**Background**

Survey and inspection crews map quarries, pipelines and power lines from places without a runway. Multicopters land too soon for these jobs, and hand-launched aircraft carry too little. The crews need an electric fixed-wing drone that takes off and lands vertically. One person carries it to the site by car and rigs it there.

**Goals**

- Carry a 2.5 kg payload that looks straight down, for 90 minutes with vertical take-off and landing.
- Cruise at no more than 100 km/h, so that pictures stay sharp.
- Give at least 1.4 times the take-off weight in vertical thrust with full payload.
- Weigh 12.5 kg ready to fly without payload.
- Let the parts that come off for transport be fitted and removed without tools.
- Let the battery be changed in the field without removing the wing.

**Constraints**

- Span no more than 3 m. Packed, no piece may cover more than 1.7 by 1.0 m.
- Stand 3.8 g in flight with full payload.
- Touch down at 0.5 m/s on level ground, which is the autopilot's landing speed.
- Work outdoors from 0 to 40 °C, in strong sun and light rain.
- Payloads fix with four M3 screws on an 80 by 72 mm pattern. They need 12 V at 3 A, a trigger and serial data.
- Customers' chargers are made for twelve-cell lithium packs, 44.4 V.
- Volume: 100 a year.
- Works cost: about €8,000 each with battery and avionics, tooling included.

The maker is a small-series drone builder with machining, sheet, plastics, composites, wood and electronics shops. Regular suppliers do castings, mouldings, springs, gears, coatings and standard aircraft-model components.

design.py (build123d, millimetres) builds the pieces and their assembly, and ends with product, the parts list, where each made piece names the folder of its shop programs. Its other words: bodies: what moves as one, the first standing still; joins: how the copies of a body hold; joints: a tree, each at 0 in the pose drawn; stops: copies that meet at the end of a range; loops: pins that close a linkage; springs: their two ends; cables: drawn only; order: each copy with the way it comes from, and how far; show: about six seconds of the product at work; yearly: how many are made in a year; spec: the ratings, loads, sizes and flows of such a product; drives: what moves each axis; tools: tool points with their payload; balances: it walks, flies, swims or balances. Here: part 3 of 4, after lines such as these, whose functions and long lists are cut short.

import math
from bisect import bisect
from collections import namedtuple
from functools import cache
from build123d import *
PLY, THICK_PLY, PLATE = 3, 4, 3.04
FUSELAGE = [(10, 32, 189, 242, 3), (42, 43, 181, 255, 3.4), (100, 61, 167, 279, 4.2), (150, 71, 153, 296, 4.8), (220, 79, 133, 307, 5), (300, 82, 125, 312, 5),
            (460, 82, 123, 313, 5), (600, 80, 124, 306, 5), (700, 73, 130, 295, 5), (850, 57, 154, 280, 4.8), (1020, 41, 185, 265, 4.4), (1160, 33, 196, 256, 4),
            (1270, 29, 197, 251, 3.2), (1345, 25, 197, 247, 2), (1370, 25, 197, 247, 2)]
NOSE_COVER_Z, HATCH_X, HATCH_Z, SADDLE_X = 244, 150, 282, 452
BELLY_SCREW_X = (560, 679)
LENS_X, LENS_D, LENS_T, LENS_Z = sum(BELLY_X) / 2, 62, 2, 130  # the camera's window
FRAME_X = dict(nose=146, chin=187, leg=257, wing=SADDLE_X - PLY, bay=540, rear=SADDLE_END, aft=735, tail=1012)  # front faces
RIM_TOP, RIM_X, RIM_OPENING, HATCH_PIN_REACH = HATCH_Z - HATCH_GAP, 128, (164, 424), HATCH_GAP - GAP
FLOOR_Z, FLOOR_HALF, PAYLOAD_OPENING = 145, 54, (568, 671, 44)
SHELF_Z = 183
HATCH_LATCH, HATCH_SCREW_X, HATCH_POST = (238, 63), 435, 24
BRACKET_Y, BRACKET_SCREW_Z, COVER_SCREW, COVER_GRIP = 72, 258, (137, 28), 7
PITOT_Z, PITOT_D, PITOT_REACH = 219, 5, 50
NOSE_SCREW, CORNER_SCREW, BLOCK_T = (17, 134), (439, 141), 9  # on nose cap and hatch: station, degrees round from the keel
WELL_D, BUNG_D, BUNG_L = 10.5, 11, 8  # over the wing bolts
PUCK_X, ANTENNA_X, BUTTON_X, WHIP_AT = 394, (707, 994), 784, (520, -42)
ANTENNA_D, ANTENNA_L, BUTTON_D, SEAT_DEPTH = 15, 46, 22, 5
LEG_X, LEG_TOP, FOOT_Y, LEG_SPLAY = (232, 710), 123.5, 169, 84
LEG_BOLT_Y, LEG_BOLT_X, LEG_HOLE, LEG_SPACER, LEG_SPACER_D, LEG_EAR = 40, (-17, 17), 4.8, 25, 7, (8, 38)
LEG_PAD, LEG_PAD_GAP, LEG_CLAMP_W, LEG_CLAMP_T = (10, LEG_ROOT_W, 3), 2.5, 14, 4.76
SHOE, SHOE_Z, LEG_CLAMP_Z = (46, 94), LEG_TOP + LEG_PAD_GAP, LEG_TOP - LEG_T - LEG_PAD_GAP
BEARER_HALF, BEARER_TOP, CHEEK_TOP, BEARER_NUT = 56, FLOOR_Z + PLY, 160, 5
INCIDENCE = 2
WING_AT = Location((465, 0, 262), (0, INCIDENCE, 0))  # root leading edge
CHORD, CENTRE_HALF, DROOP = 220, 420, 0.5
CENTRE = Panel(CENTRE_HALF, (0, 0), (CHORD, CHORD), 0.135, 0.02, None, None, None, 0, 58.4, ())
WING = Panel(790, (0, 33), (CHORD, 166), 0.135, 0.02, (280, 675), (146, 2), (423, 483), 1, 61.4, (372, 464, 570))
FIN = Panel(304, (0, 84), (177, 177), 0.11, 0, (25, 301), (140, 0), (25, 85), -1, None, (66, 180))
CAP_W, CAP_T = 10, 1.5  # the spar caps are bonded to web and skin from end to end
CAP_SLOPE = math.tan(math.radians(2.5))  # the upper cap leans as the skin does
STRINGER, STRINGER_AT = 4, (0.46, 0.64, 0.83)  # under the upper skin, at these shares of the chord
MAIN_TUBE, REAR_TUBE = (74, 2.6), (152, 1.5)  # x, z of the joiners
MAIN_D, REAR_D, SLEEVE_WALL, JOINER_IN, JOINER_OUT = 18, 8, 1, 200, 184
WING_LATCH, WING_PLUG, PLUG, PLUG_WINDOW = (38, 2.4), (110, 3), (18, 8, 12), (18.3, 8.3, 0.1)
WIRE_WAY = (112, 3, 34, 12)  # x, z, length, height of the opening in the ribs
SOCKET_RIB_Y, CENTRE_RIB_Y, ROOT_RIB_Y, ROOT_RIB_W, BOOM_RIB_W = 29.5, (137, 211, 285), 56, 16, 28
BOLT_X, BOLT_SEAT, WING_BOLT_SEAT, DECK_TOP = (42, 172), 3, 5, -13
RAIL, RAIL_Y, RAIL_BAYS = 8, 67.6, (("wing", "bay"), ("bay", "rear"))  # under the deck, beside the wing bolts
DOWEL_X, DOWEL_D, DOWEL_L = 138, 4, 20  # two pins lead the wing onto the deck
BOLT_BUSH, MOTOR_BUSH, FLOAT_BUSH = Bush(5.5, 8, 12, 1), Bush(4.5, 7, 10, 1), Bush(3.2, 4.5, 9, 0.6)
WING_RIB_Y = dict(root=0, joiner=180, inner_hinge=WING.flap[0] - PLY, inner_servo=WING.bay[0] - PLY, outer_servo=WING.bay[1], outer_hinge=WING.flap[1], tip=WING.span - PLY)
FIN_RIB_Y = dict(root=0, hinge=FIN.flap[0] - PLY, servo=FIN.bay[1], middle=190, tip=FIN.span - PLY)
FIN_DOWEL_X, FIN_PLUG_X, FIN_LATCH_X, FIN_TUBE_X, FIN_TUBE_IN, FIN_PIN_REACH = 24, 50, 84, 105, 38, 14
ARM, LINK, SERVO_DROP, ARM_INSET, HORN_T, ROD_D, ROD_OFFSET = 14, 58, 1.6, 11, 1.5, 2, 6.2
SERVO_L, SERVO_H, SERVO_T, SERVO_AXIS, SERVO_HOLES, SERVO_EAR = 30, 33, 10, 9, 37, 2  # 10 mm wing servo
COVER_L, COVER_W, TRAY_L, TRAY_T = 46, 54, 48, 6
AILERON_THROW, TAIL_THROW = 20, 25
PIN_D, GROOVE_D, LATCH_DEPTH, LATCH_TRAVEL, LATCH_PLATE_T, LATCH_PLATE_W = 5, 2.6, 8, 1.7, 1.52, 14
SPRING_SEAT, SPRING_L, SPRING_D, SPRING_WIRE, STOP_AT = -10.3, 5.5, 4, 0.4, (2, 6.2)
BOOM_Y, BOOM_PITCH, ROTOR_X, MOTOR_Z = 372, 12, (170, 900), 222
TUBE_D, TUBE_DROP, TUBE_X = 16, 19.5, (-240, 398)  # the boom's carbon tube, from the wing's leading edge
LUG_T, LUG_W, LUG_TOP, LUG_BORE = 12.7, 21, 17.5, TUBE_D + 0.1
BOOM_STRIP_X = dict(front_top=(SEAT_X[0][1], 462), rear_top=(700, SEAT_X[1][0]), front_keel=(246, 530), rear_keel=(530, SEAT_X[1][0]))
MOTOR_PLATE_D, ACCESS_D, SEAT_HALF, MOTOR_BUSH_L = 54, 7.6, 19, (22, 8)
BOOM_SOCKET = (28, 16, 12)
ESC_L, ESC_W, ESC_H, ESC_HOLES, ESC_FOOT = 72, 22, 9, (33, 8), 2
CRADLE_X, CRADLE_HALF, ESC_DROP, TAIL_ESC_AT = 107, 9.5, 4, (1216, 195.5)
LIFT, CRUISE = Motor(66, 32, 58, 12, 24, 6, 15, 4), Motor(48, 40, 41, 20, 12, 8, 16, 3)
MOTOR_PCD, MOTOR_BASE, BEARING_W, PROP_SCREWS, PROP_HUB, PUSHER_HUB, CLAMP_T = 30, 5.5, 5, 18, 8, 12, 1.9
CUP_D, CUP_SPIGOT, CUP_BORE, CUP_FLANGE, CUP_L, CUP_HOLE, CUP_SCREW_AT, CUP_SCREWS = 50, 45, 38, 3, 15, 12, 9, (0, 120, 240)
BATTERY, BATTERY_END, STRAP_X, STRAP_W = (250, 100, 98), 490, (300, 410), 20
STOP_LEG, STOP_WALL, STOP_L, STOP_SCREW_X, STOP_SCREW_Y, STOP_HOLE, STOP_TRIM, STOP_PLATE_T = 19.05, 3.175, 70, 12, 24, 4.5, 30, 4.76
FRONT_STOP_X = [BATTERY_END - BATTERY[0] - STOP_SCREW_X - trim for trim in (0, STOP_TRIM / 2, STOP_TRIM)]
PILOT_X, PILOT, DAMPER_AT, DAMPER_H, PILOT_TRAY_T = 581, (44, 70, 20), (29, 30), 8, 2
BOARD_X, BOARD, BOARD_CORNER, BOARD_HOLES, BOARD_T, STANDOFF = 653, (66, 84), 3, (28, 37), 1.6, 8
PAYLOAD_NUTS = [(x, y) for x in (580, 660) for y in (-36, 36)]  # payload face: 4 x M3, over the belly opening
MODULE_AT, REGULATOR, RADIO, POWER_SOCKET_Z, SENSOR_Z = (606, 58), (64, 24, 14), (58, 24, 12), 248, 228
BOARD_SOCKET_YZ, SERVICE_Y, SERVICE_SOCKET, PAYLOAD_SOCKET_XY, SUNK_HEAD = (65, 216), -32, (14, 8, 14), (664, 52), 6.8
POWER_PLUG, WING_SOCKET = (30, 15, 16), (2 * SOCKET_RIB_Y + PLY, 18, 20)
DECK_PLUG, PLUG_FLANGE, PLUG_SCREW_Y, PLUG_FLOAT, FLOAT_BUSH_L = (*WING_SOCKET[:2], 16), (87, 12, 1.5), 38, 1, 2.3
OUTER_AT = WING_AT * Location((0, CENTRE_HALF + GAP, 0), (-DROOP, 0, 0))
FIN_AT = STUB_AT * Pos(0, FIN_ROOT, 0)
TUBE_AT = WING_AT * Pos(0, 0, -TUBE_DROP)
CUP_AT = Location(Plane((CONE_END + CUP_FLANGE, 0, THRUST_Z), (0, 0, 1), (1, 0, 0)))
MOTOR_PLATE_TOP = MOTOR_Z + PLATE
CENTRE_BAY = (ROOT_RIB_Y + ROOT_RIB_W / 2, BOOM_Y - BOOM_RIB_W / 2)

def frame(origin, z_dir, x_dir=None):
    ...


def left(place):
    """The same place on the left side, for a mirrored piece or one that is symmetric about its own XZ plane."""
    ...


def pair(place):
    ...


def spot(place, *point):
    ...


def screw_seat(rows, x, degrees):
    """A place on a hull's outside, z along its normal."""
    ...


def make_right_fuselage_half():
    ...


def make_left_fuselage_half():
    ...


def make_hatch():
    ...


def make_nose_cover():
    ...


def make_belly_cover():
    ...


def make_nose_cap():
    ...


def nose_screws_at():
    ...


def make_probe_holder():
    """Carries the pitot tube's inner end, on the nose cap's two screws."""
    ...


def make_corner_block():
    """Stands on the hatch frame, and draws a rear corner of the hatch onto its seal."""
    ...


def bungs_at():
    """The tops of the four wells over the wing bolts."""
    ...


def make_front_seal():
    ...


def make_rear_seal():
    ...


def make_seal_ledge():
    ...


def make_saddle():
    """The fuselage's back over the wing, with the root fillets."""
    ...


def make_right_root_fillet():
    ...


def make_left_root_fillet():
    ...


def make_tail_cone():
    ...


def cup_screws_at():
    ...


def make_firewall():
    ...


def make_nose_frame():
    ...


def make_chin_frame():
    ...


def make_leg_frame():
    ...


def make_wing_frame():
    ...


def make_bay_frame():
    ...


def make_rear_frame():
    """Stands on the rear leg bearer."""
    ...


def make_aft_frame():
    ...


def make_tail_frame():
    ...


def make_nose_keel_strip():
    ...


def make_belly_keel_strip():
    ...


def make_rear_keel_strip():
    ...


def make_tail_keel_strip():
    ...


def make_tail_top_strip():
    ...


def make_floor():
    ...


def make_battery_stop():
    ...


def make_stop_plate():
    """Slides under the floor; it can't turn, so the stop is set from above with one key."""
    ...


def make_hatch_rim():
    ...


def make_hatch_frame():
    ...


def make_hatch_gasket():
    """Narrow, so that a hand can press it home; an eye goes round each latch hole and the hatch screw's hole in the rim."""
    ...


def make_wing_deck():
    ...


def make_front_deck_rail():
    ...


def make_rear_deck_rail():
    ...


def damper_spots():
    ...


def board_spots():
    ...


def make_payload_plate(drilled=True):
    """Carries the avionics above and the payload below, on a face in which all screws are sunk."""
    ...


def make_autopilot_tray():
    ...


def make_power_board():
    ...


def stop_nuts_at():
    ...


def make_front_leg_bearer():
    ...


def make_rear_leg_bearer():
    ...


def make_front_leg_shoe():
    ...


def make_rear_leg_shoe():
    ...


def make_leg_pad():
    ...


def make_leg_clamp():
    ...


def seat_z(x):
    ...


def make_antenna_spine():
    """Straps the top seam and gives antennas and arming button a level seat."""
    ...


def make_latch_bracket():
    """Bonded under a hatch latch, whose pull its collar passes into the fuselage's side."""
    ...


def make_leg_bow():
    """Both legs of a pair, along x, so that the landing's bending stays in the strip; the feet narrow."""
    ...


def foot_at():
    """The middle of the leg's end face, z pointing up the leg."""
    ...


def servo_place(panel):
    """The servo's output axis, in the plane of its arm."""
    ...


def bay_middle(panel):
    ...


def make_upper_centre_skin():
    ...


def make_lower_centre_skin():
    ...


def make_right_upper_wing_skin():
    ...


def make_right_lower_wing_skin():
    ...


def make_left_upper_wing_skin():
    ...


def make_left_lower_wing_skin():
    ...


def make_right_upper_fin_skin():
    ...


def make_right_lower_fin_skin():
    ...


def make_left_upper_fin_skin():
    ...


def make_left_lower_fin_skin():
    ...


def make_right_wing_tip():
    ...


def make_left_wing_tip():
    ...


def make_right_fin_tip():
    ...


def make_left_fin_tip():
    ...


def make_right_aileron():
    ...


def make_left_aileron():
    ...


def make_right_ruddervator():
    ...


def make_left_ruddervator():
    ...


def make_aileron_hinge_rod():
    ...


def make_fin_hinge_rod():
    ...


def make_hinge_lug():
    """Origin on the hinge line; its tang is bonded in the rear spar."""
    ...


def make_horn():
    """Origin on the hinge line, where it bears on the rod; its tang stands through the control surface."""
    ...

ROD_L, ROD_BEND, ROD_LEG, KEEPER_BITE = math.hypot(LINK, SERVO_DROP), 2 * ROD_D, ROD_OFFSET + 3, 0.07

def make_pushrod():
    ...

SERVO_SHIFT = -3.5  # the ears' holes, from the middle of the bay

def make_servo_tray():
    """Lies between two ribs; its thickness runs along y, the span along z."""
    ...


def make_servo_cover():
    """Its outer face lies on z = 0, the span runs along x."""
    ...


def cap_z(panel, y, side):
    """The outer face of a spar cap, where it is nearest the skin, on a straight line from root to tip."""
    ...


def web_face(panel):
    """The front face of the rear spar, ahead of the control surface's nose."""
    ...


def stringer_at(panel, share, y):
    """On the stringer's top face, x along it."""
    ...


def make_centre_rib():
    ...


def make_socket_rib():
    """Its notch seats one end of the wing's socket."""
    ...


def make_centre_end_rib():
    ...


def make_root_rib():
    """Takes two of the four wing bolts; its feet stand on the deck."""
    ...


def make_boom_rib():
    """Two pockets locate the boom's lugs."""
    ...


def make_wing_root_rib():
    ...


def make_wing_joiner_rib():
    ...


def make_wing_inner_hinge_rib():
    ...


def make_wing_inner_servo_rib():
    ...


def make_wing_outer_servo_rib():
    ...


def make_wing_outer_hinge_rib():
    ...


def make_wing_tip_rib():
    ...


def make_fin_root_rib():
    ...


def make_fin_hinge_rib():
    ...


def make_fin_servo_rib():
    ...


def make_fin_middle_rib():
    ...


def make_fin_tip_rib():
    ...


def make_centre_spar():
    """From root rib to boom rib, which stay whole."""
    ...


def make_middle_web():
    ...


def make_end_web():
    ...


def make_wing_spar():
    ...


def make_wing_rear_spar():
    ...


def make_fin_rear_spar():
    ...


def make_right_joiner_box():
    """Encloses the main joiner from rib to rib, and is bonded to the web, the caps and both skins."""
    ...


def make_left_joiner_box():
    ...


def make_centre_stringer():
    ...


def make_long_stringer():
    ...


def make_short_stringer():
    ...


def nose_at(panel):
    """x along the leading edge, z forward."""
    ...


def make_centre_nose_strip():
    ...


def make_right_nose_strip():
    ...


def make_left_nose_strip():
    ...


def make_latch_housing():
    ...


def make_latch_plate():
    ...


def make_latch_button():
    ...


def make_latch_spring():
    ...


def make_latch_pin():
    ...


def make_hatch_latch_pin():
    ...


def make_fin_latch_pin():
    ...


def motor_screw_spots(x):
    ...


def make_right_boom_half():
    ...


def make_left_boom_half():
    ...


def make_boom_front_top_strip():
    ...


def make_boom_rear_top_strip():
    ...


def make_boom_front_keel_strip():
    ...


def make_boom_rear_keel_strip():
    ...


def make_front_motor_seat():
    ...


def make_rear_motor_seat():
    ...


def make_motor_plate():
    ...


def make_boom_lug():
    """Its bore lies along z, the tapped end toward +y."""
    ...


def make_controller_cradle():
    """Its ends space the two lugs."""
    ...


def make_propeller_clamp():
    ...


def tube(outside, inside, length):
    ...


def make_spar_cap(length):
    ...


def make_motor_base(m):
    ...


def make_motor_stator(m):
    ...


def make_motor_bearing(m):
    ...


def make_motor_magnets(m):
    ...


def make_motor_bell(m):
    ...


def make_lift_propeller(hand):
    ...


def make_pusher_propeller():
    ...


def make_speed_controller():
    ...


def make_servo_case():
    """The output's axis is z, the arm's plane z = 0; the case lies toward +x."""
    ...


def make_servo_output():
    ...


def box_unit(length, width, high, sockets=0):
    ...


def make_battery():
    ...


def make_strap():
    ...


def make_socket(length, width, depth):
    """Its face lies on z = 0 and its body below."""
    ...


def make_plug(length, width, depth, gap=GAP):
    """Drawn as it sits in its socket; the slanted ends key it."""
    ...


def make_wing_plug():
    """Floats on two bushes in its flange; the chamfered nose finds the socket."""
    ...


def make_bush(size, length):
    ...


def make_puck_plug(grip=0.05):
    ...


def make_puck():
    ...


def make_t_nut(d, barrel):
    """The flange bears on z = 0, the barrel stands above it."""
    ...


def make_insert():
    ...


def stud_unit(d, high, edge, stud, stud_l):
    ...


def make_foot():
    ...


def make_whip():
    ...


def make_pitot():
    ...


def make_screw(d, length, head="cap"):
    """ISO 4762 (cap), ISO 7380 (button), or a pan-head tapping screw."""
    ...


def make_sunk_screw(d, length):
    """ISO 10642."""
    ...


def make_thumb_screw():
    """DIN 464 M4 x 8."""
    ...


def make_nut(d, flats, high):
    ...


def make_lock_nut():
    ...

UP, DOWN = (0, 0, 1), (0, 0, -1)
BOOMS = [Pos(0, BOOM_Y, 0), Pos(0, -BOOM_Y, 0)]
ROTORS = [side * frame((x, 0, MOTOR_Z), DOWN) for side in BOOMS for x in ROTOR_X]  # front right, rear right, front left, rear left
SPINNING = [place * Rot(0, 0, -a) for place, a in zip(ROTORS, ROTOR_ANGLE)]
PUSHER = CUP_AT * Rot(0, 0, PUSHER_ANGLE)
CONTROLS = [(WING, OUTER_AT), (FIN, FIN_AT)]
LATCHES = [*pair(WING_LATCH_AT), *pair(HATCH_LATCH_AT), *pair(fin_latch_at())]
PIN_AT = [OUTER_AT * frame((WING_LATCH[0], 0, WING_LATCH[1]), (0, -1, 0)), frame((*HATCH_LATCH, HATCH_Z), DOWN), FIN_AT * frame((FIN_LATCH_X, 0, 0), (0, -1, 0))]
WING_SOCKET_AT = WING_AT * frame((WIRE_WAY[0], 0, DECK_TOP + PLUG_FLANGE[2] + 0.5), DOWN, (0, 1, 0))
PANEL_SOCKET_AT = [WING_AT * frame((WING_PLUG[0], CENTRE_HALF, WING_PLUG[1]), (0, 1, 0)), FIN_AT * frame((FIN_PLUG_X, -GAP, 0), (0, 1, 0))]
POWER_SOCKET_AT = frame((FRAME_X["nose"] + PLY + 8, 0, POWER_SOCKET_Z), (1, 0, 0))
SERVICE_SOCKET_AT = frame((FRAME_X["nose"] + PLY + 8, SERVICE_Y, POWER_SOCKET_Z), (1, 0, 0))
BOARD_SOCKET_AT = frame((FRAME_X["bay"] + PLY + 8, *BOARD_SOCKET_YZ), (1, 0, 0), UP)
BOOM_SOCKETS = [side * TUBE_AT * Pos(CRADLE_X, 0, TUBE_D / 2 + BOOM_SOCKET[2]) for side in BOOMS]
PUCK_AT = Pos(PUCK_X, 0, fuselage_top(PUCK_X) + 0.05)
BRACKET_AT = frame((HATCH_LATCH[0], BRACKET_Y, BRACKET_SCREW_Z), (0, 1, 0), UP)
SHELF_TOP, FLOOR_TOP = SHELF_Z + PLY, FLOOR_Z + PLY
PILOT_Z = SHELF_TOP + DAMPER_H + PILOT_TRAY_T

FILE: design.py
TAIL_ESC = frame((TAIL_ESC_AT[0], 0, TAIL_ESC_AT[1]), DOWN)


def controls(place_of):
    """A place for each control: right and left aileron, right and left ruddervator."""
    return [p for panel, at in CONTROLS for p in pair(at * place_of(panel))]


def rod_at(panel):
    return frame(servo_place(panel) - Vector(0, 0, ARM), (0, 1, 0), (LINK, 0, SERVO_DROP))


def cover_at(panel):
    return frame(bay_middle(panel) - Vector(0, 0, SERVO_T / 2 + 1.2), UP, (0, 1, 0))


def spanwise(x, y=0, z=0, rise=0):
    return frame((x, y, z), (0, -rise, 1), (0, 1, rise))


def cap_at(panel, side, start):
    rise = (cap_z(panel, panel.span, side) - cap_z(panel, 0, side)) / panel.span
    lean = CAP_SLOPE * (side > 0)
    return frame((panel.web, start, cap_z(panel, start, side) + lean * CAP_W / 2), (-lean, -rise * side, side), (0, 1, rise))


def wing_ribs(name):
    return pair(OUTER_AT * Pos(0, WING_RIB_Y[name] + PLY / 2, 0))


def fin_ribs(name):
    return pair(FIN_AT * Pos(0, FIN_RIB_Y[name] + PLY / 2, 0))


def centre(y, x=0, z=0):
    return pair(WING_AT * Pos(x, y, z))


def rails_at(first, last):
    z = DECK_TOP - THICK_PLY - RAIL / 2
    return centre(RAIL_Y, ((FRAME_X[first] + PLY + FRAME_X[last]) / 2 - spot(WING_AT, 0, 0, z).X) / math.cos(math.radians(INCIDENCE)), z)


def copies(piece, places):
    return [place * piece for place in places]


def legs():
    return [Location((x, 0, 0), (0, 0, a)) for x in LEG_X for a in (90, -90)]


def leg_bolts(z, way):
    return [leg * frame((LEG_BOLT_Y, dx, z), way) for leg in legs() for dx in LEG_BOLT_X]


def cradle_bolts(y):
    return [side * TUBE_AT * frame((CRADLE_X + s * ESC_HOLES[0], y, -ESC_DROP - ESC_HOLES[1]), (0, y, 0)) for side in BOOMS for s in (1, -1)]


def motor_bolts(end, rise=0):
    return [side * Pos(*at, MOTOR_PLATE_TOP + rise) for side in BOOMS for at in motor_screw_spots(ROTOR_X[end])]


if __name__ == "__main__":
    here = Location()
    m3_nut, lift_bearing = make_nut(3, 5.5, 2.4), make_motor_bearing(LIFT)
    bearings = lambda m: [Pos(0, 0, 2), Pos(0, 0, m.high - 6.5 - BEARING_W)]
    assembly = Compound(children=[
        here * make_right_fuselage_half(),  # Right fuselage half-1
        here * make_left_fuselage_half(),  # Left fuselage half-1
        here * make_nose_cap(),  # Nose cap-1
        here * make_probe_holder(),  # Probe holder-1
        *copies(make_corner_block(), [Location((CORNER_SCREW[0], 0, 0), (0, 0, a)) for a in (0, 180)]),  # Corner block
        *copies(make_screw(2.2, 6.5, "pan"), [*nose_screws_at(), *pair(screw_seat(FUSELAGE, *CORNER_SCREW))]),  # Shell screw
        here * make_nose_cover(),  # Nose cover-1
        here * make_hatch(),  # Hatch-1
        here * make_hatch_frame(),  # Hatch frame-1
        here * make_hatch_gasket(),  # Hatch gasket-1
        here * make_belly_cover(),  # Belly cover-1
        Pos(LENS_X, 0, LENS_Z) * tube(LENS_D, 0, LENS_T),  # Camera window-1
        here * make_saddle(),  # Wing saddle-1
        *copies(tube(BUNG_D, 0, BUNG_L), [p * Pos(0, 0, -BUNG_L) for p in bungs_at()]),  # Saddle bung
        here * make_front_seal(),  # Front seal-1
        here * make_rear_seal(),  # Rear seal-1
        here * make_seal_ledge(),  # Seal ledge-1
        here * make_right_root_fillet(),  # Right root fillet-1
        here * make_left_root_fillet(),  # Left root fillet-1
        here * make_tail_cone(),  # Tail cone-1
        CUP_AT * make_firewall(),  # Firewall-1
        here * make_nose_frame(),  # Nose frame-1
        here * make_chin_frame(),  # Chin frame-1
        here * make_leg_frame(),  # Leg frame-1
        here * make_wing_frame(),  # Wing frame-1
        here * make_bay_frame(),  # Bay frame-1
        here * make_rear_frame(),  # Rear frame-1
        here * make_aft_frame(),  # Aft frame-1
        here * make_tail_frame(),  # Tail frame-1
        here * make_nose_keel_strip(),  # Nose keel strip-1
        here * make_belly_keel_strip(),  # Belly keel strip-1
        here * make_rear_keel_strip(),  # Rear keel strip-1
        here * make_tail_keel_strip(),  # Tail keel strip-1
        here * make_tail_top_strip(),  # Tail top strip-1
        here * make_floor(),  # Battery floor-1
        here * make_hatch_rim(),  # Hatch rim-1
        WING_AT * make_wing_deck(),  # Wing deck-1
        *copies(make_front_deck_rail(), rails_at(*RAIL_BAYS[0])),  # Front deck rail
        *copies(make_rear_deck_rail(), rails_at(*RAIL_BAYS[1])),  # Rear deck rail
        here * make_payload_plate(),  # Payload plate-1
        here * make_antenna_spine(),  # Antenna spine-1
        here * make_front_leg_bearer(),  # Front leg bearer-1
        here * make_rear_leg_bearer(),  # Rear leg bearer-1
        here * make_front_leg_shoe(),  # Front leg shoe-1
        here * make_rear_leg_shoe(),  # Rear leg shoe-1
        *copies(make_leg_bow(), legs()[::2]),  # Leg bow
        *copies(make_foot(), [leg * foot_at() for leg in legs()]),  # Foot
        *copies(make_leg_pad(), [leg * Pos(LEG_BOLT_Y, 0, z + LEG_PAD_GAP / 2) for z in (LEG_TOP, LEG_CLAMP_Z) for leg in legs()]),  # Leg pad
        *copies(make_leg_clamp(), [leg * Pos(LEG_BOLT_Y, 0, LEG_CLAMP_Z) for leg in legs()]),  # Leg clamp
        *copies(tube(LEG_SPACER_D, 4.2, LEG_SPACER), leg_bolts(LEG_CLAMP_Z, UP)),  # Leg spacer
        *copies(make_screw(4, 35, "button"), leg_bolts(LEG_CLAMP_Z - LEG_CLAMP_T, DOWN)),  # Leg screw
        *copies(make_t_nut(4, BEARER_NUT), leg_bolts(LEG_CLAMP_Z + LEG_SPACER + BEARER_NUT, DOWN)),  # Bearer nut
        *copies(make_insert(), pair(BRACKET_AT)),  # Insert
        Pos(BATTERY_END, 0, FLOOR_TOP) * make_battery(),  # Battery-1
        *copies(make_strap(), [Pos(x, 0, FLOOR_Z) for x in STRAP_X]),  # Battery strap
        *copies(make_battery_stop(), [Pos(BATTERY_END, 0, FLOOR_TOP), Location((BATTERY_END - BATTERY[0], 0, FLOOR_TOP), (0, 0, 180))]),  # Battery stop
        *copies(make_thumb_screw(), [Pos(FRONT_STOP_X[0], s * STOP_SCREW_Y, FLOOR_TOP + STOP_WALL) for s in (1, -1)]),  # Thumb screw
        *copies(make_screw(4, 12), [Pos(BATTERY_END + STOP_SCREW_X, s * STOP_SCREW_Y, FLOOR_TOP + STOP_WALL) for s in (1, -1)]),  # Stop screw
        Pos(BATTERY_END + STOP_SCREW_X, 0, FLOOR_Z - STOP_PLATE_T) * make_stop_plate(),  # Stop plate-1
        POWER_SOCKET_AT * make_socket(*POWER_PLUG[:2], 22),  # Battery socket-1
        POWER_SOCKET_AT * make_plug(*POWER_PLUG, 0),  # Battery plug-1
        BOARD_SOCKET_AT * make_socket(*POWER_PLUG[:2], 22),  # Board socket-1
        BOARD_SOCKET_AT * make_plug(*POWER_PLUG, 0),  # Board plug-1
        SERVICE_SOCKET_AT * make_socket(*SERVICE_SOCKET),  # Service socket-1
        frame((*PAYLOAD_SOCKET_XY, SHELF_TOP - PLUG[2]), DOWN) * make_socket(*PLUG),  # Payload socket-1
        *copies(tube(9, 3, DAMPER_H), [Pos(*at, SHELF_TOP) for at in damper_spots()]),  # Damper
        Pos(PILOT_X, 0, SHELF_TOP + DAMPER_H) * make_autopilot_tray(),  # Autopilot tray-1
        Pos(PILOT_X, 0, PILOT_Z) * box_unit(*PILOT, 6),  # Autopilot-1
        *copies(make_nut(3, 5.5, STANDOFF), [Pos(*at, SHELF_TOP) for at in board_spots()]),  # Standoff
        Pos(BOARD_X, 0, SHELF_TOP + STANDOFF) * make_power_board(),  # Power board-1
        *copies(make_sunk_screw(3, 6), [frame((*at, SHELF_Z), DOWN) for at in damper_spots() + board_spots()]),  # Shelf screw
        *copies(make_screw(3, 5), [*[Pos(*at, PILOT_Z) for at in damper_spots()], *[Pos(*at, SHELF_TOP + STANDOFF + BOARD_T) for at in board_spots()]]),  # Board screw
        Pos(*MODULE_AT, SHELF_TOP) * box_unit(*REGULATOR, 2),  # Regulator-1
        Pos(MODULE_AT[0], -MODULE_AT[1], SHELF_TOP) * box_unit(*RADIO, 2),  # Radio-1
        frame((FRAME_X["nose"], 0, SENSOR_Z - 3), (-1, 0, 0)) * box_unit(26, 18, 10, 1),  # Airspeed sensor-1
        frame((-PITOT_REACH, 0, PITOT_Z), (1, 0, 0)) * make_pitot(),  # Pitot tube-1
        PUCK_AT * make_puck(),  # Satellite puck-1
        PUCK_AT * make_puck_plug(),  # Puck plug-1
        *copies(stud_unit(ANTENNA_D, ANTENNA_L, 2, 6.35, 8), [Pos(x, 0, seat_z(x)) for x in ANTENNA_X]),  # Stub antenna
        *copies(make_nut(6.35, 8, 2), [frame((x, 0, seat_z(x) - 3), DOWN) for x in ANTENNA_X]),  # Antenna nut
        Pos(BUTTON_X, 0, seat_z(BUTTON_X)) * stud_unit(BUTTON_D, 9, 2.5, 12, 14),  # Arming button-1
        frame((BUTTON_X, 0, seat_z(BUTTON_X) - 3), DOWN) * make_nut(12, 14, 2.5),  # Button nut-1
        Pos(*WHIP_AT, FLOOR_TOP + 2) * make_whip(),  # Whip antenna-1
        *copies(make_t_nut(3, PLY - 0.2), [*[Pos(COVER_SCREW[0], s * COVER_SCREW[1], RIM_TOP - PLY) for s in (1, -1)], *[frame((x, 0, FLOOR_TOP), DOWN) for x in BELLY_SCREW_X], *[frame((*at, SHELF_TOP), DOWN) for at in PAYLOAD_NUTS],
                                           *centre(PLUG_SCREW_Y, WIRE_WAY[0], DECK_TOP - THICK_PLY)]),  # M3 flange nut
        *copies(make_t_nut(4, PLY - 0.2), [Pos(HATCH_SCREW_X, 0, RIM_TOP - PLY), *stop_nuts_at()]),  # M4 flange nut
        *copies(make_t_nut(5, THICK_PLY), [p for x in BOLT_X for p in centre(ROOT_RIB_Y, x, DECK_TOP - THICK_PLY)]),  # M5 flange nut
        *copies(make_screw(3, 12, "button"), [*[Pos(COVER_SCREW[0], s * COVER_SCREW[1], RIM_TOP + COVER_GRIP) for s in (1, -1)], *[frame((x, 0, FLOOR_Z - COVER_GRIP), DOWN) for x in BELLY_SCREW_X]]),  # Cover screw

        Pos(HATCH_SCREW_X, 0, HATCH_Z + PLY) * tube(8, 4.2, HATCH_POST),  # Hatch post-1
        Pos(HATCH_SCREW_X, 0, HATCH_Z + PLY + HATCH_POST) * make_screw(4, 35, "button"),  # Hatch screw-1
        *copies(make_latch_bracket(), pair(BRACKET_AT)),  # Latch bracket
        *copies(tube(7.6, 4.2, 6), pair(BRACKET_AT)),  # Bracket collar
        *copies(make_screw(4, 12, "button"), pair(BRACKET_AT * Pos(0, 0, 6))),  # Bracket screw
        *copies(make_latch_housing(), LATCHES[:4]),  # Latch housing
        *copies(make_latch_plate(), LATCHES),  # Latch plate
        *copies(make_latch_button(), LATCHES),  # Latch button
        *copies(make_latch_spring(), [p * frame((SPRING_SEAT, 0, LATCH_DEPTH / 2), (1, 0, 0)) for p in LATCHES]),  # Latch spring
        *copies(tube(2, 0, LATCH_DEPTH), [p * Pos(*STOP_AT, 0) for p in LATCHES]),  # Latch stop
        *copies(make_latch_pin(), pair(PIN_AT[0])),  # Latch pin
        *copies(make_hatch_latch_pin(), pair(PIN_AT[1])),  # Hatch latch pin
        *copies(make_fin_latch_pin(), pair(PIN_AT[2])),  # Fin latch pin
        *copies(m3_nut, [p for at in PIN_AT for p in pair(at * frame((0, 0, -PLY), DOWN))]),  # Pin nut
        WING_AT * make_upper_centre_skin(),  # Upper centre skin-1
        WING_AT * make_lower_centre_skin(),  # Lower centre skin-1
        WING_AT * nose_at(CENTRE) * make_centre_nose_strip(),  # Centre nose strip-1
        WING_AT * spanwise(CENTRE.web) * make_middle_web(),  # Middle web-1
        *copies(make_centre_spar(), pair(WING_AT * spanwise(CENTRE.web))),  # Centre spar
        *copies(make_end_web(), pair(WING_AT * spanwise(CENTRE.web))),  # End web
        *copies(make_centre_stringer(), [p for share in STRINGER_AT for p in pair(WING_AT * stringer_at(CENTRE, share, CENTRE_BAY[0]))]),  # Centre stringer
        *copies(make_socket_rib(), centre(SOCKET_RIB_Y)),  # Socket rib
        *copies(make_spar_cap(2 * (CENTRE_HALF - PLY)), [WING_AT * cap_at(CENTRE, s, PLY - CENTRE_HALF) for s in (1, -1)]),  # Centre spar cap
        *copies(make_centre_rib(), [p for y in CENTRE_RIB_Y for p in centre(y)]),  # Centre rib
        *copies(make_root_rib(), centre(ROOT_RIB_Y)),  # Root rib
        *copies(make_boom_rib(), centre(BOOM_Y)),  # Boom rib
        *copies(make_centre_end_rib(), centre(CENTRE_HALF - PLY / 2)),  # Centre end rib
        WING_AT * frame((MAIN_TUBE[0], -CENTRE_HALF, MAIN_TUBE[1]), (0, 1, 0)) * tube(MAIN_D + 2 * SLEEVE_WALL, MAIN_D + 0.1, 2 * CENTRE_HALF),  # Main sleeve-1
        WING_AT * frame((REAR_TUBE[0], -CENTRE_HALF, REAR_TUBE[1]), (0, 1, 0)) * tube(REAR_D + 2 * SLEEVE_WALL, REAR_D + 0.1, 2 * CENTRE_HALF),  # Rear sleeve-1
        WING_SOCKET_AT * make_socket(*WING_SOCKET),  # Wing socket-1
        WING_SOCKET_AT * make_wing_plug(),  # Wing plug-1
        *copies(make_bush(FLOAT_BUSH, FLOAT_BUSH_L), centre(PLUG_SCREW_Y, WIRE_WAY[0], DECK_TOP)),  # Float bush
        *copies(make_screw(3, 8, "button"), centre(PLUG_SCREW_Y, WIRE_WAY[0], DECK_TOP + FLOAT_BUSH_L)),  # Plug screw
        *copies(tube(DOWEL_D, 0, DOWEL_L), centre(ROOT_RIB_Y, DOWEL_X, DECK_TOP - THICK_PLY)),  # Wing dowel
        *copies(make_bush(BOLT_BUSH, WING_BOLT_SEAT + BOLT_BUSH.rim - DECK_TOP), [p for x in BOLT_X for p in centre(ROOT_RIB_Y, x, DECK_TOP)]),  # Wing bush
        *copies(make_screw(5, 25), [p for x in BOLT_X for p in centre(ROOT_RIB_Y, x, WING_BOLT_SEAT + BOLT_BUSH.rim)]),  # Wing bolt
        *copies(make_bush(BOLT_BUSH, BOLT_SEAT + BOLT_BUSH.rim + TUBE_DROP - LUG_TOP), [side * TUBE_AT * Pos(x, 0, LUG_TOP) for side in BOOMS for x in BOLT_X]),  # Boom bush
        *copies(make_screw(5, 14, "button"), [side * WING_AT * Pos(x, 0, BOLT_SEAT + BOLT_BUSH.rim) for side in BOOMS for x in BOLT_X]),  # Boom bolt
        *copies(make_socket(*PLUG), [p for at in PANEL_SOCKET_AT for p in pair(at)]),  # Servo socket
        *copies(make_plug(*PLUG), [p for at in PANEL_SOCKET_AT for p in pair(at)]),  # Servo plug
        OUTER_AT * make_right_upper_wing_skin(),  # Right upper wing skin-1
        OUTER_AT * make_right_lower_wing_skin(),  # Right lower wing skin-1
        left(OUTER_AT) * make_left_upper_wing_skin(),  # Left upper wing skin-1
        left(OUTER_AT) * make_left_lower_wing_skin(),  # Left lower wing skin-1
        OUTER_AT * Pos(0, WING.span, 0) * make_right_wing_tip(),  # Right wing tip-1
        left(OUTER_AT * Pos(0, WING.span, 0)) * make_left_wing_tip(),  # Left wing tip-1
        OUTER_AT * make_right_aileron(),  # Right aileron-1
        left(OUTER_AT) * make_left_aileron(),  # Left aileron-1
        *copies(make_wing_spar(), pair(OUTER_AT * spanwise(WING.web))),  # Wing spar
        *copies(make_spar_cap(WING.span - 2 * PLY - 0.2), [p for s in (1, -1) for p in pair(OUTER_AT * cap_at(WING, s, PLY + 0.1))]),  # Wing spar cap
        *copies(make_long_stringer(), pair(OUTER_AT * stringer_at(WING, STRINGER_AT[0], PLY + 0.5))),  # Long stringer
        *copies(make_short_stringer(), [p for share in STRINGER_AT[1:] for p in pair(OUTER_AT * stringer_at(WING, share, PLY + 0.5))]),  # Short stringer
        OUTER_AT * nose_at(WING) * make_right_nose_strip(),  # Right nose strip-1
        left(OUTER_AT * nose_at(WING)) * make_left_nose_strip(),  # Left nose strip-1
        OUTER_AT * make_right_joiner_box(),  # Right joiner box-1
        left(OUTER_AT) * make_left_joiner_box(),  # Left joiner box-1
        *copies(make_wing_rear_spar(), pair(OUTER_AT * spanwise(web_face(WING) + PLY / 2))),  # Wing rear spar
        *copies(make_wing_root_rib(), wing_ribs("root")),  # Wing root rib
        *copies(make_wing_joiner_rib(), wing_ribs("joiner")),  # Wing joiner rib
        *copies(make_wing_inner_hinge_rib(), wing_ribs("inner_hinge")),  # Wing inner hinge rib
        *copies(make_wing_inner_servo_rib(), wing_ribs("inner_servo")),  # Wing inner servo rib
        *copies(make_wing_outer_servo_rib(), wing_ribs("outer_servo")),  # Wing outer servo rib
        *copies(make_wing_outer_hinge_rib(), wing_ribs("outer_hinge")),  # Wing outer hinge rib
        *copies(make_wing_tip_rib(), wing_ribs("tip")),  # Wing tip rib
        *copies(tube(MAIN_D, MAIN_D - 3, JOINER_IN + JOINER_OUT), pair(WING_AT * frame((MAIN_TUBE[0], CENTRE_HALF - JOINER_IN, MAIN_TUBE[1]), (0, 1, 0)))),  # Main joiner
        *copies(tube(REAR_D, REAR_D - 2, JOINER_IN / 2 + JOINER_OUT), pair(WING_AT * frame((REAR_TUBE[0], CENTRE_HALF - JOINER_IN / 2, REAR_TUBE[1]), (0, 1, 0)))),  # Rear joiner
        *copies(make_aileron_hinge_rod(), pair(OUTER_AT * frame((WING.hinge[0], WING.flap[0] - PLY, WING.hinge[1]), (0, 1, 0)))),  # Aileron hinge rod
        FIN_AT * make_right_upper_fin_skin(),  # Right upper fin skin-1
        FIN_AT * make_right_lower_fin_skin(),  # Right lower fin skin-1
        left(FIN_AT) * make_left_upper_fin_skin(),  # Left upper fin skin-1
        left(FIN_AT) * make_left_lower_fin_skin(),  # Left lower fin skin-1
        FIN_AT * Pos(0, FIN.span, 0) * make_right_fin_tip(),  # Right fin tip-1
        left(FIN_AT * Pos(0, FIN.span, 0)) * make_left_fin_tip(),  # Left fin tip-1
        FIN_AT * make_right_ruddervator(),  # Right ruddervator-1
        left(FIN_AT) * make_left_ruddervator(),  # Left ruddervator-1
        *copies(make_fin_rear_spar(), pair(FIN_AT * spanwise(web_face(FIN) + PLY / 2))),  # Fin rear spar
        *copies(make_fin_root_rib(), fin_ribs("root")),  # Fin root rib
        *copies(make_fin_hinge_rib(), fin_ribs("hinge")),  # Fin hinge rib
        *copies(make_fin_servo_rib(), fin_ribs("servo")),  # Fin servo rib
        *copies(make_fin_middle_rib(), fin_ribs("middle")),  # Fin middle rib
        *copies(make_fin_tip_rib(), fin_ribs("tip")),  # Fin tip rib
        *copies(tube(REAR_D, REAR_D - 2, FIN_TUBE_IN + FIN_RIB_Y["middle"] + 8), pair(FIN_AT * frame((FIN_TUBE_X, -FIN_TUBE_IN, 0), (0, 1, 0)))),  # Fin tube
        *copies(tube(4, 0, 40), pair(FIN_AT * frame((FIN_DOWEL_X, FIN.flap[0] - 40, 0), (0, 1, 0)))),  # Fin dowel
        *copies(make_fin_hinge_rod(), pair(FIN_AT * frame((FIN.hinge[0], FIN.flap[0] - PLY, FIN.hinge[1]), (0, 1, 0)))),  # Fin hinge rod
        *copies(make_servo_tray(), controls(lambda p: frame(bay_middle(p) + Vector(0, 0, (SERVO_EAR + TRAY_T) / 2), (0, 1, 0)))),  # Servo tray
        *copies(make_servo_case(), controls(lambda p: frame(servo_place(p), (0, 1, 0), (p.sense, 0, 0)))),  # Servo case
        *copies(make_servo_output(), controls(lambda p: frame(servo_place(p), (0, 1, 0), DOWN))),  # Servo output
        *copies(make_servo_cover(), controls(cover_at)),  # Servo cover
        *copies(make_screw(2.2, 13, "pan"), [p * frame((SERVO_SHIFT, s * SERVO_HOLES / 2, 0), DOWN) for p in controls(cover_at) for s in (1, -1)]),  # Servo screw
        *copies(make_horn(), controls(lambda p: Pos(p.hinge[0], servo_place(p).Y, p.hinge[1]))),  # Horn
        *copies(make_hinge_lug(), [p for panel, at in CONTROLS for y in panel.lugs for p in pair(at * Pos(panel.hinge[0], y, panel.hinge[1]))]),  # Hinge lug
        *copies(make_pushrod(), controls(rod_at)),  # Pushrod
        *copies(tube(4.5, ROD_D - KEEPER_BITE, 1), [p * Pos(x, 0, z) for p in controls(rod_at) for z in (1, -2) for x in (0, ROD_L)]),  # Rod keeper
        *copies(make_right_boom_half(), BOOMS),  # Right boom half
        *copies(make_left_boom_half(), BOOMS),  # Left boom half
        *copies(make_boom_front_top_strip(), BOOMS),  # Boom front top strip
        *copies(make_boom_rear_top_strip(), BOOMS),  # Boom rear top strip
        *copies(make_boom_front_keel_strip(), BOOMS),  # Boom front keel strip
        *copies(make_boom_rear_keel_strip(), BOOMS),  # Boom rear keel strip
        *copies(tube(TUBE_D, TUBE_D - 3, TUBE_X[1] - TUBE_X[0]), [side * TUBE_AT * frame((TUBE_X[0], 0, 0), (1, 0, 0)) for side in BOOMS]),  # Boom tube
        *copies(make_boom_lug(), [side * TUBE_AT * frame((x, 0, 0), (1, 0, 0)) for side in BOOMS for x in BOLT_X]),  # Boom lug
        *copies(make_controller_cradle(), [side * TUBE_AT * Pos(CRADLE_X, 0, 0) for side in BOOMS]),  # Controller cradle
        *copies(make_socket(*BOOM_SOCKET), BOOM_SOCKETS),  # Boom socket
        *copies(make_plug(*BOOM_SOCKET[:2], 6, 0), BOOM_SOCKETS),  # Boom plug
        *copies(make_speed_controller(), [*[side * TUBE_AT * frame((CRADLE_X, s * CRADLE_HALF, -ESC_DROP), (0, s, 0)) for side in BOOMS for s in (1, -1)], TAIL_ESC]),  # Speed controller
        *copies(make_screw(2.5, 25), cradle_bolts(CRADLE_HALF + ESC_FOOT)),  # Controller bolt
        *copies(make_nut(2.5, 5, 2), cradle_bolts(-CRADLE_HALF - ESC_FOOT)),  # Controller nut
        *copies(make_screw(2.2, 6.5, "pan"), [TAIL_ESC * Pos(s * ESC_HOLES[0], -s * ESC_HOLES[1], ESC_FOOT) for s in (1, -1)]),  # Controller screw
        *copies(make_front_motor_seat(), BOOMS),  # Front motor seat
        *copies(make_rear_motor_seat(), BOOMS),  # Rear motor seat
        *copies(make_motor_plate(), [side * Pos(x, 0, MOTOR_Z) for side in BOOMS for x in ROTOR_X]),  # Motor plate
        *copies(make_bush(MOTOR_BUSH, MOTOR_BUSH_L[0]), motor_bolts(0)),  # Front motor bush
        *copies(make_bush(MOTOR_BUSH, MOTOR_BUSH_L[1]), motor_bolts(1)),  # Rear motor bush
        *copies(make_screw(4, 30), motor_bolts(0, MOTOR_BUSH_L[0])),  # Front motor screw
        *copies(make_screw(4, 16), motor_bolts(1, MOTOR_BUSH_L[1])),  # Rear motor screw
        *copies(make_motor_base(LIFT), ROTORS),  # Lift motor base
        *copies(make_motor_stator(LIFT), ROTORS),  # Lift motor stator
        *copies(lift_bearing, [p * b for p in ROTORS for b in bearings(LIFT)]),  # Lift motor bearing
        *copies(make_motor_bell(LIFT), SPINNING),  # Lift motor bell
        *copies(make_motor_magnets(LIFT), SPINNING),  # Lift motor magnets
        *copies(make_lift_propeller(-1), [SPINNING[k] * Pos(0, 0, LIFT.high) for k in (0, 3)]),  # Anticlockwise propeller
        *copies(make_lift_propeller(1), [SPINNING[k] * Pos(0, 0, LIFT.high) for k in (1, 2)]),  # Clockwise propeller
        *copies(make_propeller_clamp(), [p * Pos(0, 0, LIFT.high + PROP_HUB) for p in SPINNING]),  # Propeller clamp
        *copies(make_screw(3, 14), [p * Pos(s * PROP_SCREWS / 2, 0, LIFT.high + PROP_HUB + CLAMP_T) for p in SPINNING for s in (1, -1)]),  # Propeller screw
        CUP_AT * make_motor_base(CRUISE),  # Cruise motor base-1
        CUP_AT * make_motor_stator(CRUISE),  # Cruise motor stator-1
        *copies(make_motor_bearing(CRUISE), [CUP_AT * b for b in bearings(CRUISE)]),  # Cruise motor bearing
        PUSHER * make_motor_bell(CRUISE),  # Cruise motor bell-1
        PUSHER * make_motor_magnets(CRUISE),  # Cruise motor magnets-1
        PUSHER * Pos(0, 0, CRUISE.high) * make_pusher_propeller(),  # Pusher propeller-1
        PUSHER * Pos(0, 0, CRUISE.high + PUSHER_HUB) * tube(16, 8.4, 1.6),  # Pusher washer-1
        PUSHER * Pos(0, 0, CRUISE.high + PUSHER_HUB + 1.6) * make_lock_nut(),  # Pusher nut-1
        *copies(make_screw(3, 8), [CUP_AT * Rot(0, 0, a) * frame((MOTOR_PCD / 2, 0, -CUP_FLANGE), DOWN) for a in (45, 135, 225, 315)]),  # Cruise motor screw
        *copies(make_screw(3, 6, "button"), cup_screws_at()),  # Firewall screw
    ])


# ================================================================ the product
GREY, BLACK = "#a3b0c2 paint", "#17181b plastic"


def made(material, finish, *names):
    return {name: {"folder": name.lower().replace(" ", "_"), "material": material, "finish": finish} for name in names}


def bought(what, material, finish, grams, *threads, **more):
    return {"bought": what, "material": material, "finish": finish, "grams": grams, **({"threads": list(threads)} if threads else {}), **more}


def thread(d, pitch, z0, z1, x=0, y=0, male=False):
    return {"male": male, "d": d, "pitch": pitch, "from": [x, y, z0], "to": [x, y, z1]}


def carbon(what, grams):
    return bought(f"carbon fibre {what}", "carbon fibre", "#1d1f22 plastic", grams)


def motor_pieces(name, m, what, grams, bell_threads):
    base_threads = [thread(m.screw, 0.7 if m.screw == 4 else 0.5, 0, MOTOR_BASE, x, y) for x, y in motor_screw_spots(0)]
    return {f"{name} base": bought(what, "aluminium 7075", "black anodised", grams[0], *base_threads),
            f"{name} stator": bought(what, "copper on silicon steel", "copper", grams[1]),
            f"{name} bearing": bought(what, "bearing steel", "steel", 4),
            f"{name} bell": bought(what, "aluminium and steel", "black anodised", grams[2], *bell_threads),
            f"{name} magnets": bought(what, "neodymium", "nickel", grams[3])}


STRIPS = [f"{name} strip" for name in ("Nose keel", "Belly keel", "Rear keel", "Tail keel", "Tail top")]
BOOM_STRIPS = [f"Boom {name.replace('_', ' ')} strip" for name in BOOM_STRIP_X]
SERVO = "digital wing servo 30 x 10 x 35, metal gears 300:1, ball bearing, magnetic sensor, 7.4 V 1.5 A, 0.8 N m"
PIECES = {
    **made("ASA", GREY, "Right fuselage half", "Left fuselage half", "Hatch", "Upper centre skin", "Lower centre skin", "Right boom half", "Left boom half",
           *[f"{side} {face} {panel} skin" for side in ("Right", "Left") for face in ("upper", "lower") for panel in ("wing", "fin")],
           "Nose cap", "Nose cover", "Belly cover", "Wing saddle", "Tail cone", "Servo cover", "Front leg shoe", "Rear leg shoe",
           *[f"{side} {name}" for side in ("Right", "Left") for name in ("root fillet", "wing tip", "fin tip", "aileron", "ruddervator")]),
    **made("ASA", "#3a3d42 plastic", "Antenna spine", "Front leg bearer", "Rear leg bearer", "Latch bracket", "Latch housing", "Root rib", "Boom rib", "Controller cradle", "Front motor seat", "Rear motor seat", "Servo tray",
           "Right joiner box", "Left joiner box", "Probe holder", "Corner block", "Seal ledge"),
    **made("ASA", "#a3b0c2 plastic", *STRIPS, *BOOM_STRIPS, "Centre nose strip", "Right nose strip", "Left nose strip"),
    **made("spruce", "spruce", "Centre stringer", "Long stringer", "Short stringer", "Front deck rail", "Rear deck rail"),
    **made("ASA", "#d5d8dc plastic", "Latch button"),
    **made("plywood", "birch", *[f"{name.capitalize()} frame" for name in FRAME_X], "Battery floor", "Hatch rim", "Hatch frame", "Wing deck", "Payload plate",
           "Middle web", "Centre spar", "End web", "Socket rib", "Centre rib", "Centre end rib", "Wing spar", "Wing rear spar", "Fin rear spar",
           *[f"Wing {name.replace('_', ' ')} rib" for name in WING_RIB_Y], *[f"Fin {name} rib" for name in FIN_RIB_Y]),
    **made("aluminium 6061-T6", "black anodised", "Firewall", "Motor plate", "Boom lug", "Propeller clamp", "Battery stop", "Stop plate", "Leg clamp"),
    **made("aluminium 7075-T6", "black anodised", "Leg bow"),
    **made("spring steel", "steel", "Pushrod"),
    **made("stainless steel 304", "stainless steel", "Latch plate", "Latch spring", "Aileron hinge rod", "Fin hinge rod"),
    **made("stainless steel 303", "stainless steel", "Latch pin", "Hatch latch pin", "Fin latch pin"),
    **made("phenolic laminate", BLACK, "Horn", "Hinge lug", "Autopilot tray"),
    **made("rubber EPDM", "black rubber", "Leg pad"),
    **made("foam", "black rubber", "Hatch gasket"),
    **made("FR4", "green", "Power board"),
    **motor_pieces("Lift motor", LIFT, "brushless outrunner motor 5812, 24 slots 28 poles, 180 KV, 44.4 V 1.4 kW", (30, 132, 56, 38), [thread(3, 0.5, LIFT.high, LIFT.high - 5.5, s * PROP_SCREWS / 2) for s in (1, -1)]),
    **motor_pieces("Cruise motor", CRUISE, "brushless outrunner motor 4120, 12 slots 14 poles, 200 KV, 44.4 V 1.2 kW", (26, 140, 66, 40), [thread(8, 1.25, CRUISE.high + 30, CRUISE.high + 10, male=True)]),
    "Anticlockwise propeller": carbon("propeller 20 x 6.5 inch, anticlockwise", 42),
    "Clockwise propeller": carbon("propeller 20 x 6.5 inch, clockwise", 42),
    "Pusher propeller": carbon("pusher propeller 15 x 10 inch", 38),
    "Main sleeve": carbon("tube 20 x 18.1 x 840", 74), "Rear sleeve": carbon("tube 10 x 8.1 x 840", 35), "Main joiner": carbon("tube 18 x 15 x 384", 46),
    "Rear joiner": carbon("tube 8 x 6 x 284", 10), "Fin tube": carbon("tube 8 x 6 x 236", 8), "Fin dowel": carbon("rod 4 x 40", 0.8), "Boom tube": carbon("tube 16 x 13 x 638", 68),
    "Centre spar cap": carbon("strip 10 x 1.5 x 834", 19), "Wing spar cap": carbon("strip 10 x 1.5 x 784", 18),
    "Servo case": bought(SERVO, "aluminium", "black anodised", 26), "Servo output": bought(SERVO, "steel", "#2a2c30 plastic", 2),
    "Rod keeper": bought("push-on pushrod keeper for 2 mm wire", "spring steel", "blackened steel", 0.1),
    "Speed controller": bought("brushless speed controller 12S 50 A, potted, finned aluminium case", "aluminium", "black anodised", 46),
    "Battery": bought("semi-solid lithium battery pack 12S 44.4 V 30 Ah, 150 A steady and 240 A for 30 s, with handle, 250 A fuse, charge protection board and thermistor", "lithium pouch cells", "#26303f plastic", 5000),
    "Battery strap": bought("hook-and-loop battery strap 20 x 500", "fabric", "#b3261e plastic", 9, flexible=True),
    "Battery socket": bought("anti-spark battery socket, 2 poles, 200 A, keyed", "PA6", "#e0b400 plastic", 16),
    "Battery plug": bought("anti-spark battery plug, 2 poles, 200 A, keyed", "PA6", "#e0b400 plastic", 16),
    "Board socket": bought("power socket, 2 poles, 200 A, keyed", "PA6", "#e0b400 plastic", 16),
    "Board plug": bought("power plug, 2 poles, 200 A, keyed", "PA6", "#e0b400 plastic", 16),
    "Boom socket": bought("socket, 4 power contacts 35 A and 4 signal contacts, keyed", "PA6", BLACK, 7),
    "Boom plug": bought("angled plug, 4 power contacts 35 A and 4 signal contacts, keyed", "PA6", BLACK, 7),
    "Payload socket": bought("latching payload socket, 8 poles, 12 V 3 A, trigger and serial data, keyed", "PA6", BLACK, 2),
    "Service socket": bought("USB panel socket, 5 V", "PA6", BLACK, 2),
    "Puck plug": bought("latching signal plug, 6 poles, keyed", "PA6", "#d5d8dc plastic", 0.4),
    "Camera window": bought("optical glass window 62 x 2", "glass", "clear", 15),
    "Saddle bung": bought("silicone blanking plug 11 x 8", "silicone", "#a3b0c2 plastic", 0.9),
    "Front seal": bought("self-adhesive closed-cell foam tape 5 x 2 x 185", "foam", "black rubber", 0.3),
    "Rear seal": bought("self-adhesive closed-cell foam tape 5 x 2 x 175", "foam", "black rubber", 0.3),
    "Thumb screw": bought("knurled thumb screw M4 x 8, with collar, head 16 x 9.5, nylon locking patch", "stainless steel 303", "stainless steel", 8.4, thread(4, 0.7, 0, -8, male=True)),
    "Bearer nut": bought("bond-in flanged tee nut M4 x 5", "stainless steel", "steel", 1.6, thread(4, 0.7, -1.2, BEARER_NUT)),
    **{name: bought(f"flanged aluminium compression limiter {size}", "aluminium", "aluminium", grams) for name, size, grams in (
        ("Wing bush", "M5 x 19", 1.5), ("Boom bush", "M5 x 6", 0.6), ("Front motor bush", "M4 x 22", 1.4), ("Rear motor bush", "M4 x 8", 0.6), ("Float bush", "M3 x 2.3", 0.1))},
    "Wing socket": bought("blind-mate socket, 4 power contacts 70 A and 12 signal contacts, keyed", "PBT", BLACK, 24),
    "Wing plug": bought("blind-mate plug with floating flange, 4 power contacts 70 A and 12 signal contacts, keyed", "PBT", BLACK, 26),
    "Servo socket": bought("blind-mate servo socket, 6 poles, 5 A, keyed", "PA6", "#2e8b46 plastic", 2),
    "Servo plug": bought("blind-mate servo plug, 6 poles, 5 A, keyed", "PA6", "#2e8b46 plastic", 2),
    "Autopilot": bought("autopilot 5 V 3 W, two inertial sensors, barometer, 14 outputs", "aluminium", "#d9621e paint", 75),
    "Regulator": bought("regulator module, 60 V in, 2 x 5 V 3 A, 7.4 V 8 A and 12 V 3 A out", "aluminium", "black anodised", 42),
    "Radio": bought("telemetry and control radio 900 MHz 5 V 1 W, with RTK receiver", "aluminium", "aluminium", 38),
    "Airspeed sensor": bought("differential pressure airspeed sensor 5 V", "PBT", BLACK, 6),
    "Pitot tube": bought("pitot-static tube 5 x 74", "aluminium", "aluminium", 4),
    "Satellite puck": bought("satellite receiver and compass puck 44 x 13, 5 V", "ASA", BLACK, 30),
    "Stub antenna": bought("stub antenna 15 x 46 with SMA bulkhead stud", "TPE", BLACK, 12, thread(6.35, 0.706, 0, -8, male=True)),
    "Antenna nut": bought("SMA bulkhead nut 1/4-36", "brass", "brass", 0.5, thread(6.35, 0.706, 0, 2)),
    "Arming button": bought("sealed arming push button M12, 5 V", "PA6", "#33363b plastic", 8, thread(12, 0.75, 0, -14, male=True)),
    "Button nut": bought("panel nut M12 x 0.75", "brass", "nickel", 1.2, thread(12, 0.75, 0, 2.5)),
    "Whip antenna": bought("angled whip antenna 900 MHz", "TPE", BLACK, 6),
    "Damper": bought("vibration damper 9 x 8, two tapped holes M3", "silicone", "black rubber", 1.5, thread(3, 0.5, 0, 4), thread(3, 0.5, 8, 4)),
    "Standoff": bought("brass board pillar 5.5 x 8, tapped M3 at both ends", "brass", "brass", 1.4, thread(3, 0.5, 0, 4), thread(3, 0.5, 8, 4)),
    "Foot": bought("rubber end cap for flat bar 16 x 4.76", "rubber", "black rubber", 0.6),
    "Leg spacer": bought("aluminium round spacer M4 x 25, plain, outside 7", "aluminium", "black anodised", 1.7),
    "Hatch post": bought("aluminium round spacer M4 x 24, plain, outside 8", "aluminium", "aluminium", 2.5),
    "Bracket collar": bought("aluminium round spacer M4 x 6, plain, outside 7.6", "aluminium", "aluminium", 0.5),
    **{f"M{d} flange nut": bought(f"bond-in flanged tee nut M{d}", "stainless steel", "steel", round(0.085 * d * d, 1), thread(d, pitch, -1.2, barrel)) for d, pitch, barrel in ((3, 0.5, PLY - 0.2), (4, 0.7, PLY - 0.2), (5, 0.8, THICK_PLY))},
    **{name: {"bought": size} for name, size in {
        "Leg screw": "ISO7380 M4x35", "Insert": "INSERT M4x8", "Stop screw": "ISO4762 M4x12", "Shelf screw": "ISO10642 M3x6", "Board screw": "ISO4762 M3x5",
        "Cover screw": "ISO7380 M3x12", "Hatch screw": "ISO7380 M4x35", "Bracket screw": "ISO7380 M4x12", "Latch stop": "ISO2338 2x8", "Pin nut": "ISO4032 M3", "Wing bolt": "ISO4762 M5x25", "Wing dowel": "ISO2338 4x20",
        "Boom bolt": "ISO7380 M5x14", "Servo screw": "TAPPING 2.2x13", "Controller bolt": "ISO4762 M2.5x25", "Controller nut": "ISO4032 M2.5", "Controller screw": "TAPPING 2.2x6.5",
        "Front motor screw": "ISO4762 M4x30", "Rear motor screw": "ISO4762 M4x16", "Propeller screw": "ISO4762 M3x14", "Pusher washer": "ISO7089 M8", "Pusher nut": "ISO7040 M8",
        "Cruise motor screw": "ISO4762 M3x8", "Firewall screw": "ISO7380 M3x6", "Plug screw": "ISO7380 M3x8", "Shell screw": "TAPPING 2.2x6.5"}.items()},
}
PIECES["Firewall"]["threads"] = [{"male": False, "d": 3, "pitch": 0.5, "from": list(spot(Rot(0, 0, a), CUP_SPIGOT / 2, 0, -CUP_SCREW_AT)), "to": list(spot(Rot(0, 0, a), CUP_BORE / 2, 0, -CUP_SCREW_AT))} for a in CUP_SCREWS]
PIECES["Stop plate"]["threads"] = [thread(4, 0.7, 0, STOP_PLATE_T, 0, s * STOP_SCREW_Y) for s in (1, -1)]
PIECES["Boom lug"]["threads"] = [{"male": False, "d": 5, "pitch": 0.8, "from": [0, LUG_TOP, 0], "to": [0, TUBE_D / 2, 0]}]
PIECES["Latch pin"]["threads"] = PIECES["Hatch latch pin"]["threads"] = PIECES["Fin latch pin"]["threads"] = [thread(3, 0.5, -1.8, -6.5, male=True)]

SIDES = ((1, "Right", lambda place: place), (2, "Left", left))
CORNERS = ("front right", "rear right", "front left", "rear left")
PROPELLERS = ("Anticlockwise propeller-1", "Clockwise propeller-1", "Clockwise propeller-2", "Anticlockwise propeller-2")
SURFACES = ("Right aileron", "Left aileron", "Right ruddervator", "Left ruddervator")
LATCH_NAMES = [f"{side} {what} latch" for what in ("wing", "hatch", "fin") for side in ("right", "left")]
HALVES = ("Right fuselage half-1", "Left fuselage half-1")
FORE, AFT, RIGHT, LEFT = (-1, 0, 0), (1, 0, 0), (0, 1, 0), (0, -1, 0)


def each(name, *numbers):
    return [f"{name}-{n}" for n in numbers]


def lot(name, n, size):
    """The n-th set of so many copies."""
    return each(name, *range(size * (n - 1) + 1, size * n + 1))


def at(place, *point):
    return [round(v, 3) for v in spot(place, *point)]


def way(place, direction):
    return [round(v, 5) for v in spot(place, *direction) - place.position]


def joined(how, one, *others):
    return [[one, other, how] for other in others]


def put(names, direction, travel, place=Location(), **more):
    return {"put": [names] if isinstance(names, str) else names, "from": way(place, direction), "travel": travel, **more}


def group(name, first, *then):
    return {"group": name, "steps": [{"put": [first]}, *then]}


def hinge(name, moves, place, on="frame", **more):
    return {"name": name, "type": "hinge", "on": on, "moves": moves, "at": at(place, 0, 0, 0), "axis": way(place, UP), **more}


# ---------------------------------------------------------------- what moves
BODIES, JOINTS, LOOPS, DRIVES, STOPS, SPRINGS = {"frame": []}, [], [], [], [], []
for n, corner in enumerate(CORNERS, 1):
    BODIES[f"{corner} rotor"] = [f"Lift motor bell-{n}", f"Lift motor magnets-{n}", PROPELLERS[n - 1], f"Propeller clamp-{n}", *lot("Propeller screw", n, 2)]
    JOINTS.append(hinge(f"{corner} rotor", f"{corner} rotor", ROTORS[n - 1]))
    DRIVES.append({"joint": f"{corner} rotor", "by": [f"Lift motor stator-{n}", f"Lift motor magnets-{n}"], "rated": 1.0, "peak": 1.9, "speed": 5900 * 6})
BODIES["pusher"] = ["Cruise motor bell-1", "Cruise motor magnets-1", "Pusher propeller-1", "Pusher washer-1", "Pusher nut-1"]
JOINTS.append(hinge("pusher", "pusher", CUP_AT))
DRIVES.append({"joint": "pusher", "by": ["Cruise motor stator-1", "Cruise motor magnets-1"], "rated": 0.9, "peak": 1.4, "speed": 8000 * 6})
for n, (surface, servo, line, rod) in enumerate(zip(SURFACES, controls(lambda p: frame(servo_place(p), RIGHT)), controls(lambda p: frame((p.hinge[0], servo_place(p).Y, p.hinge[1]), RIGHT)), controls(rod_at)), 1):
    name, throw = surface.lower(), AILERON_THROW if n < 3 else TAIL_THROW
    BODIES.update({name: [f"{surface}-1", f"Horn-{n}"], f"{name} arm": [f"Servo output-{n}"], f"{name} rod": [f"Pushrod-{n}", *lot("Rod keeper", n, 4)]})
    JOINTS += [hinge(f"{name} servo", f"{name} arm", servo, range=[-throw, throw]), hinge(name, name, line), hinge(f"{name} rod", f"{name} rod", rod, f"{name} arm")]
    LOOPS.append({"between": [f"{name} rod", name], "at": at(rod, ROD_L, 0, 0), "axis": way(rod, UP)})
    DRIVES.append({"joint": f"{name} servo", "by": [f"Servo case-{n}", f"Servo output-{n}"], "rated": 0.3, "peak": 0.8, "speed": 500})
for n, (name, place) in enumerate(zip(LATCH_NAMES, LATCHES), 1):
    BODIES[name] = [f"Latch plate-{n}", f"Latch button-{n}"]
    JOINTS.append({"name": name, "type": "slide", "on": "frame", "moves": name, "at": at(place, 0, 0, LATCH_DEPTH / 2), "axis": way(place, FORE), "range": [0, LATCH_TRAVEL]})
    STOPS += [{"joint": name, "at": end, "between": [f"Latch plate-{n}", f"Latch stop-{n}"]} for end in (0, LATCH_TRAVEL)]
    SPRINGS.append({"copy": f"Latch spring-{n}", "from": ["frame", at(place, SPRING_SEAT, 0, LATCH_DEPTH / 2)], "to": [name, at(place, SPRING_SEAT + SPRING_L, 0, LATCH_DEPTH / 2)]})

# ---------------------------------------------------------------- what is bonded and pressed
# Machine screws and nuts go in with threadlocker; those that are undone in the field (wing, booms, hatch, covers, battery stops) have a nylon locking patch.
# Joiners are bonded while they sit in their sleeves, and the hatch frame while it is latched, which takes up the tolerances.
# So are a boom's lugs while they are bolted to the wing, its seats while both motor plates lie on one flat bar, and hinge lugs and horns on their rod.
# The wing's skins are bonded in their forming tools at 40 C, so that they stand taut when cooler and barely push in the sun.
FRAMES = [f"{name.capitalize()} frame-1" for name in FRAME_X]
STOP_NUTS = each("M4 flange nut", *range(2, 8))
CENTRE_RIBS = [*lot("Centre rib", 1, 6), *[f"{name} rib-{n}" for name in ("Socket", "Root", "Boom", "Centre end") for n in (1, 2)]]
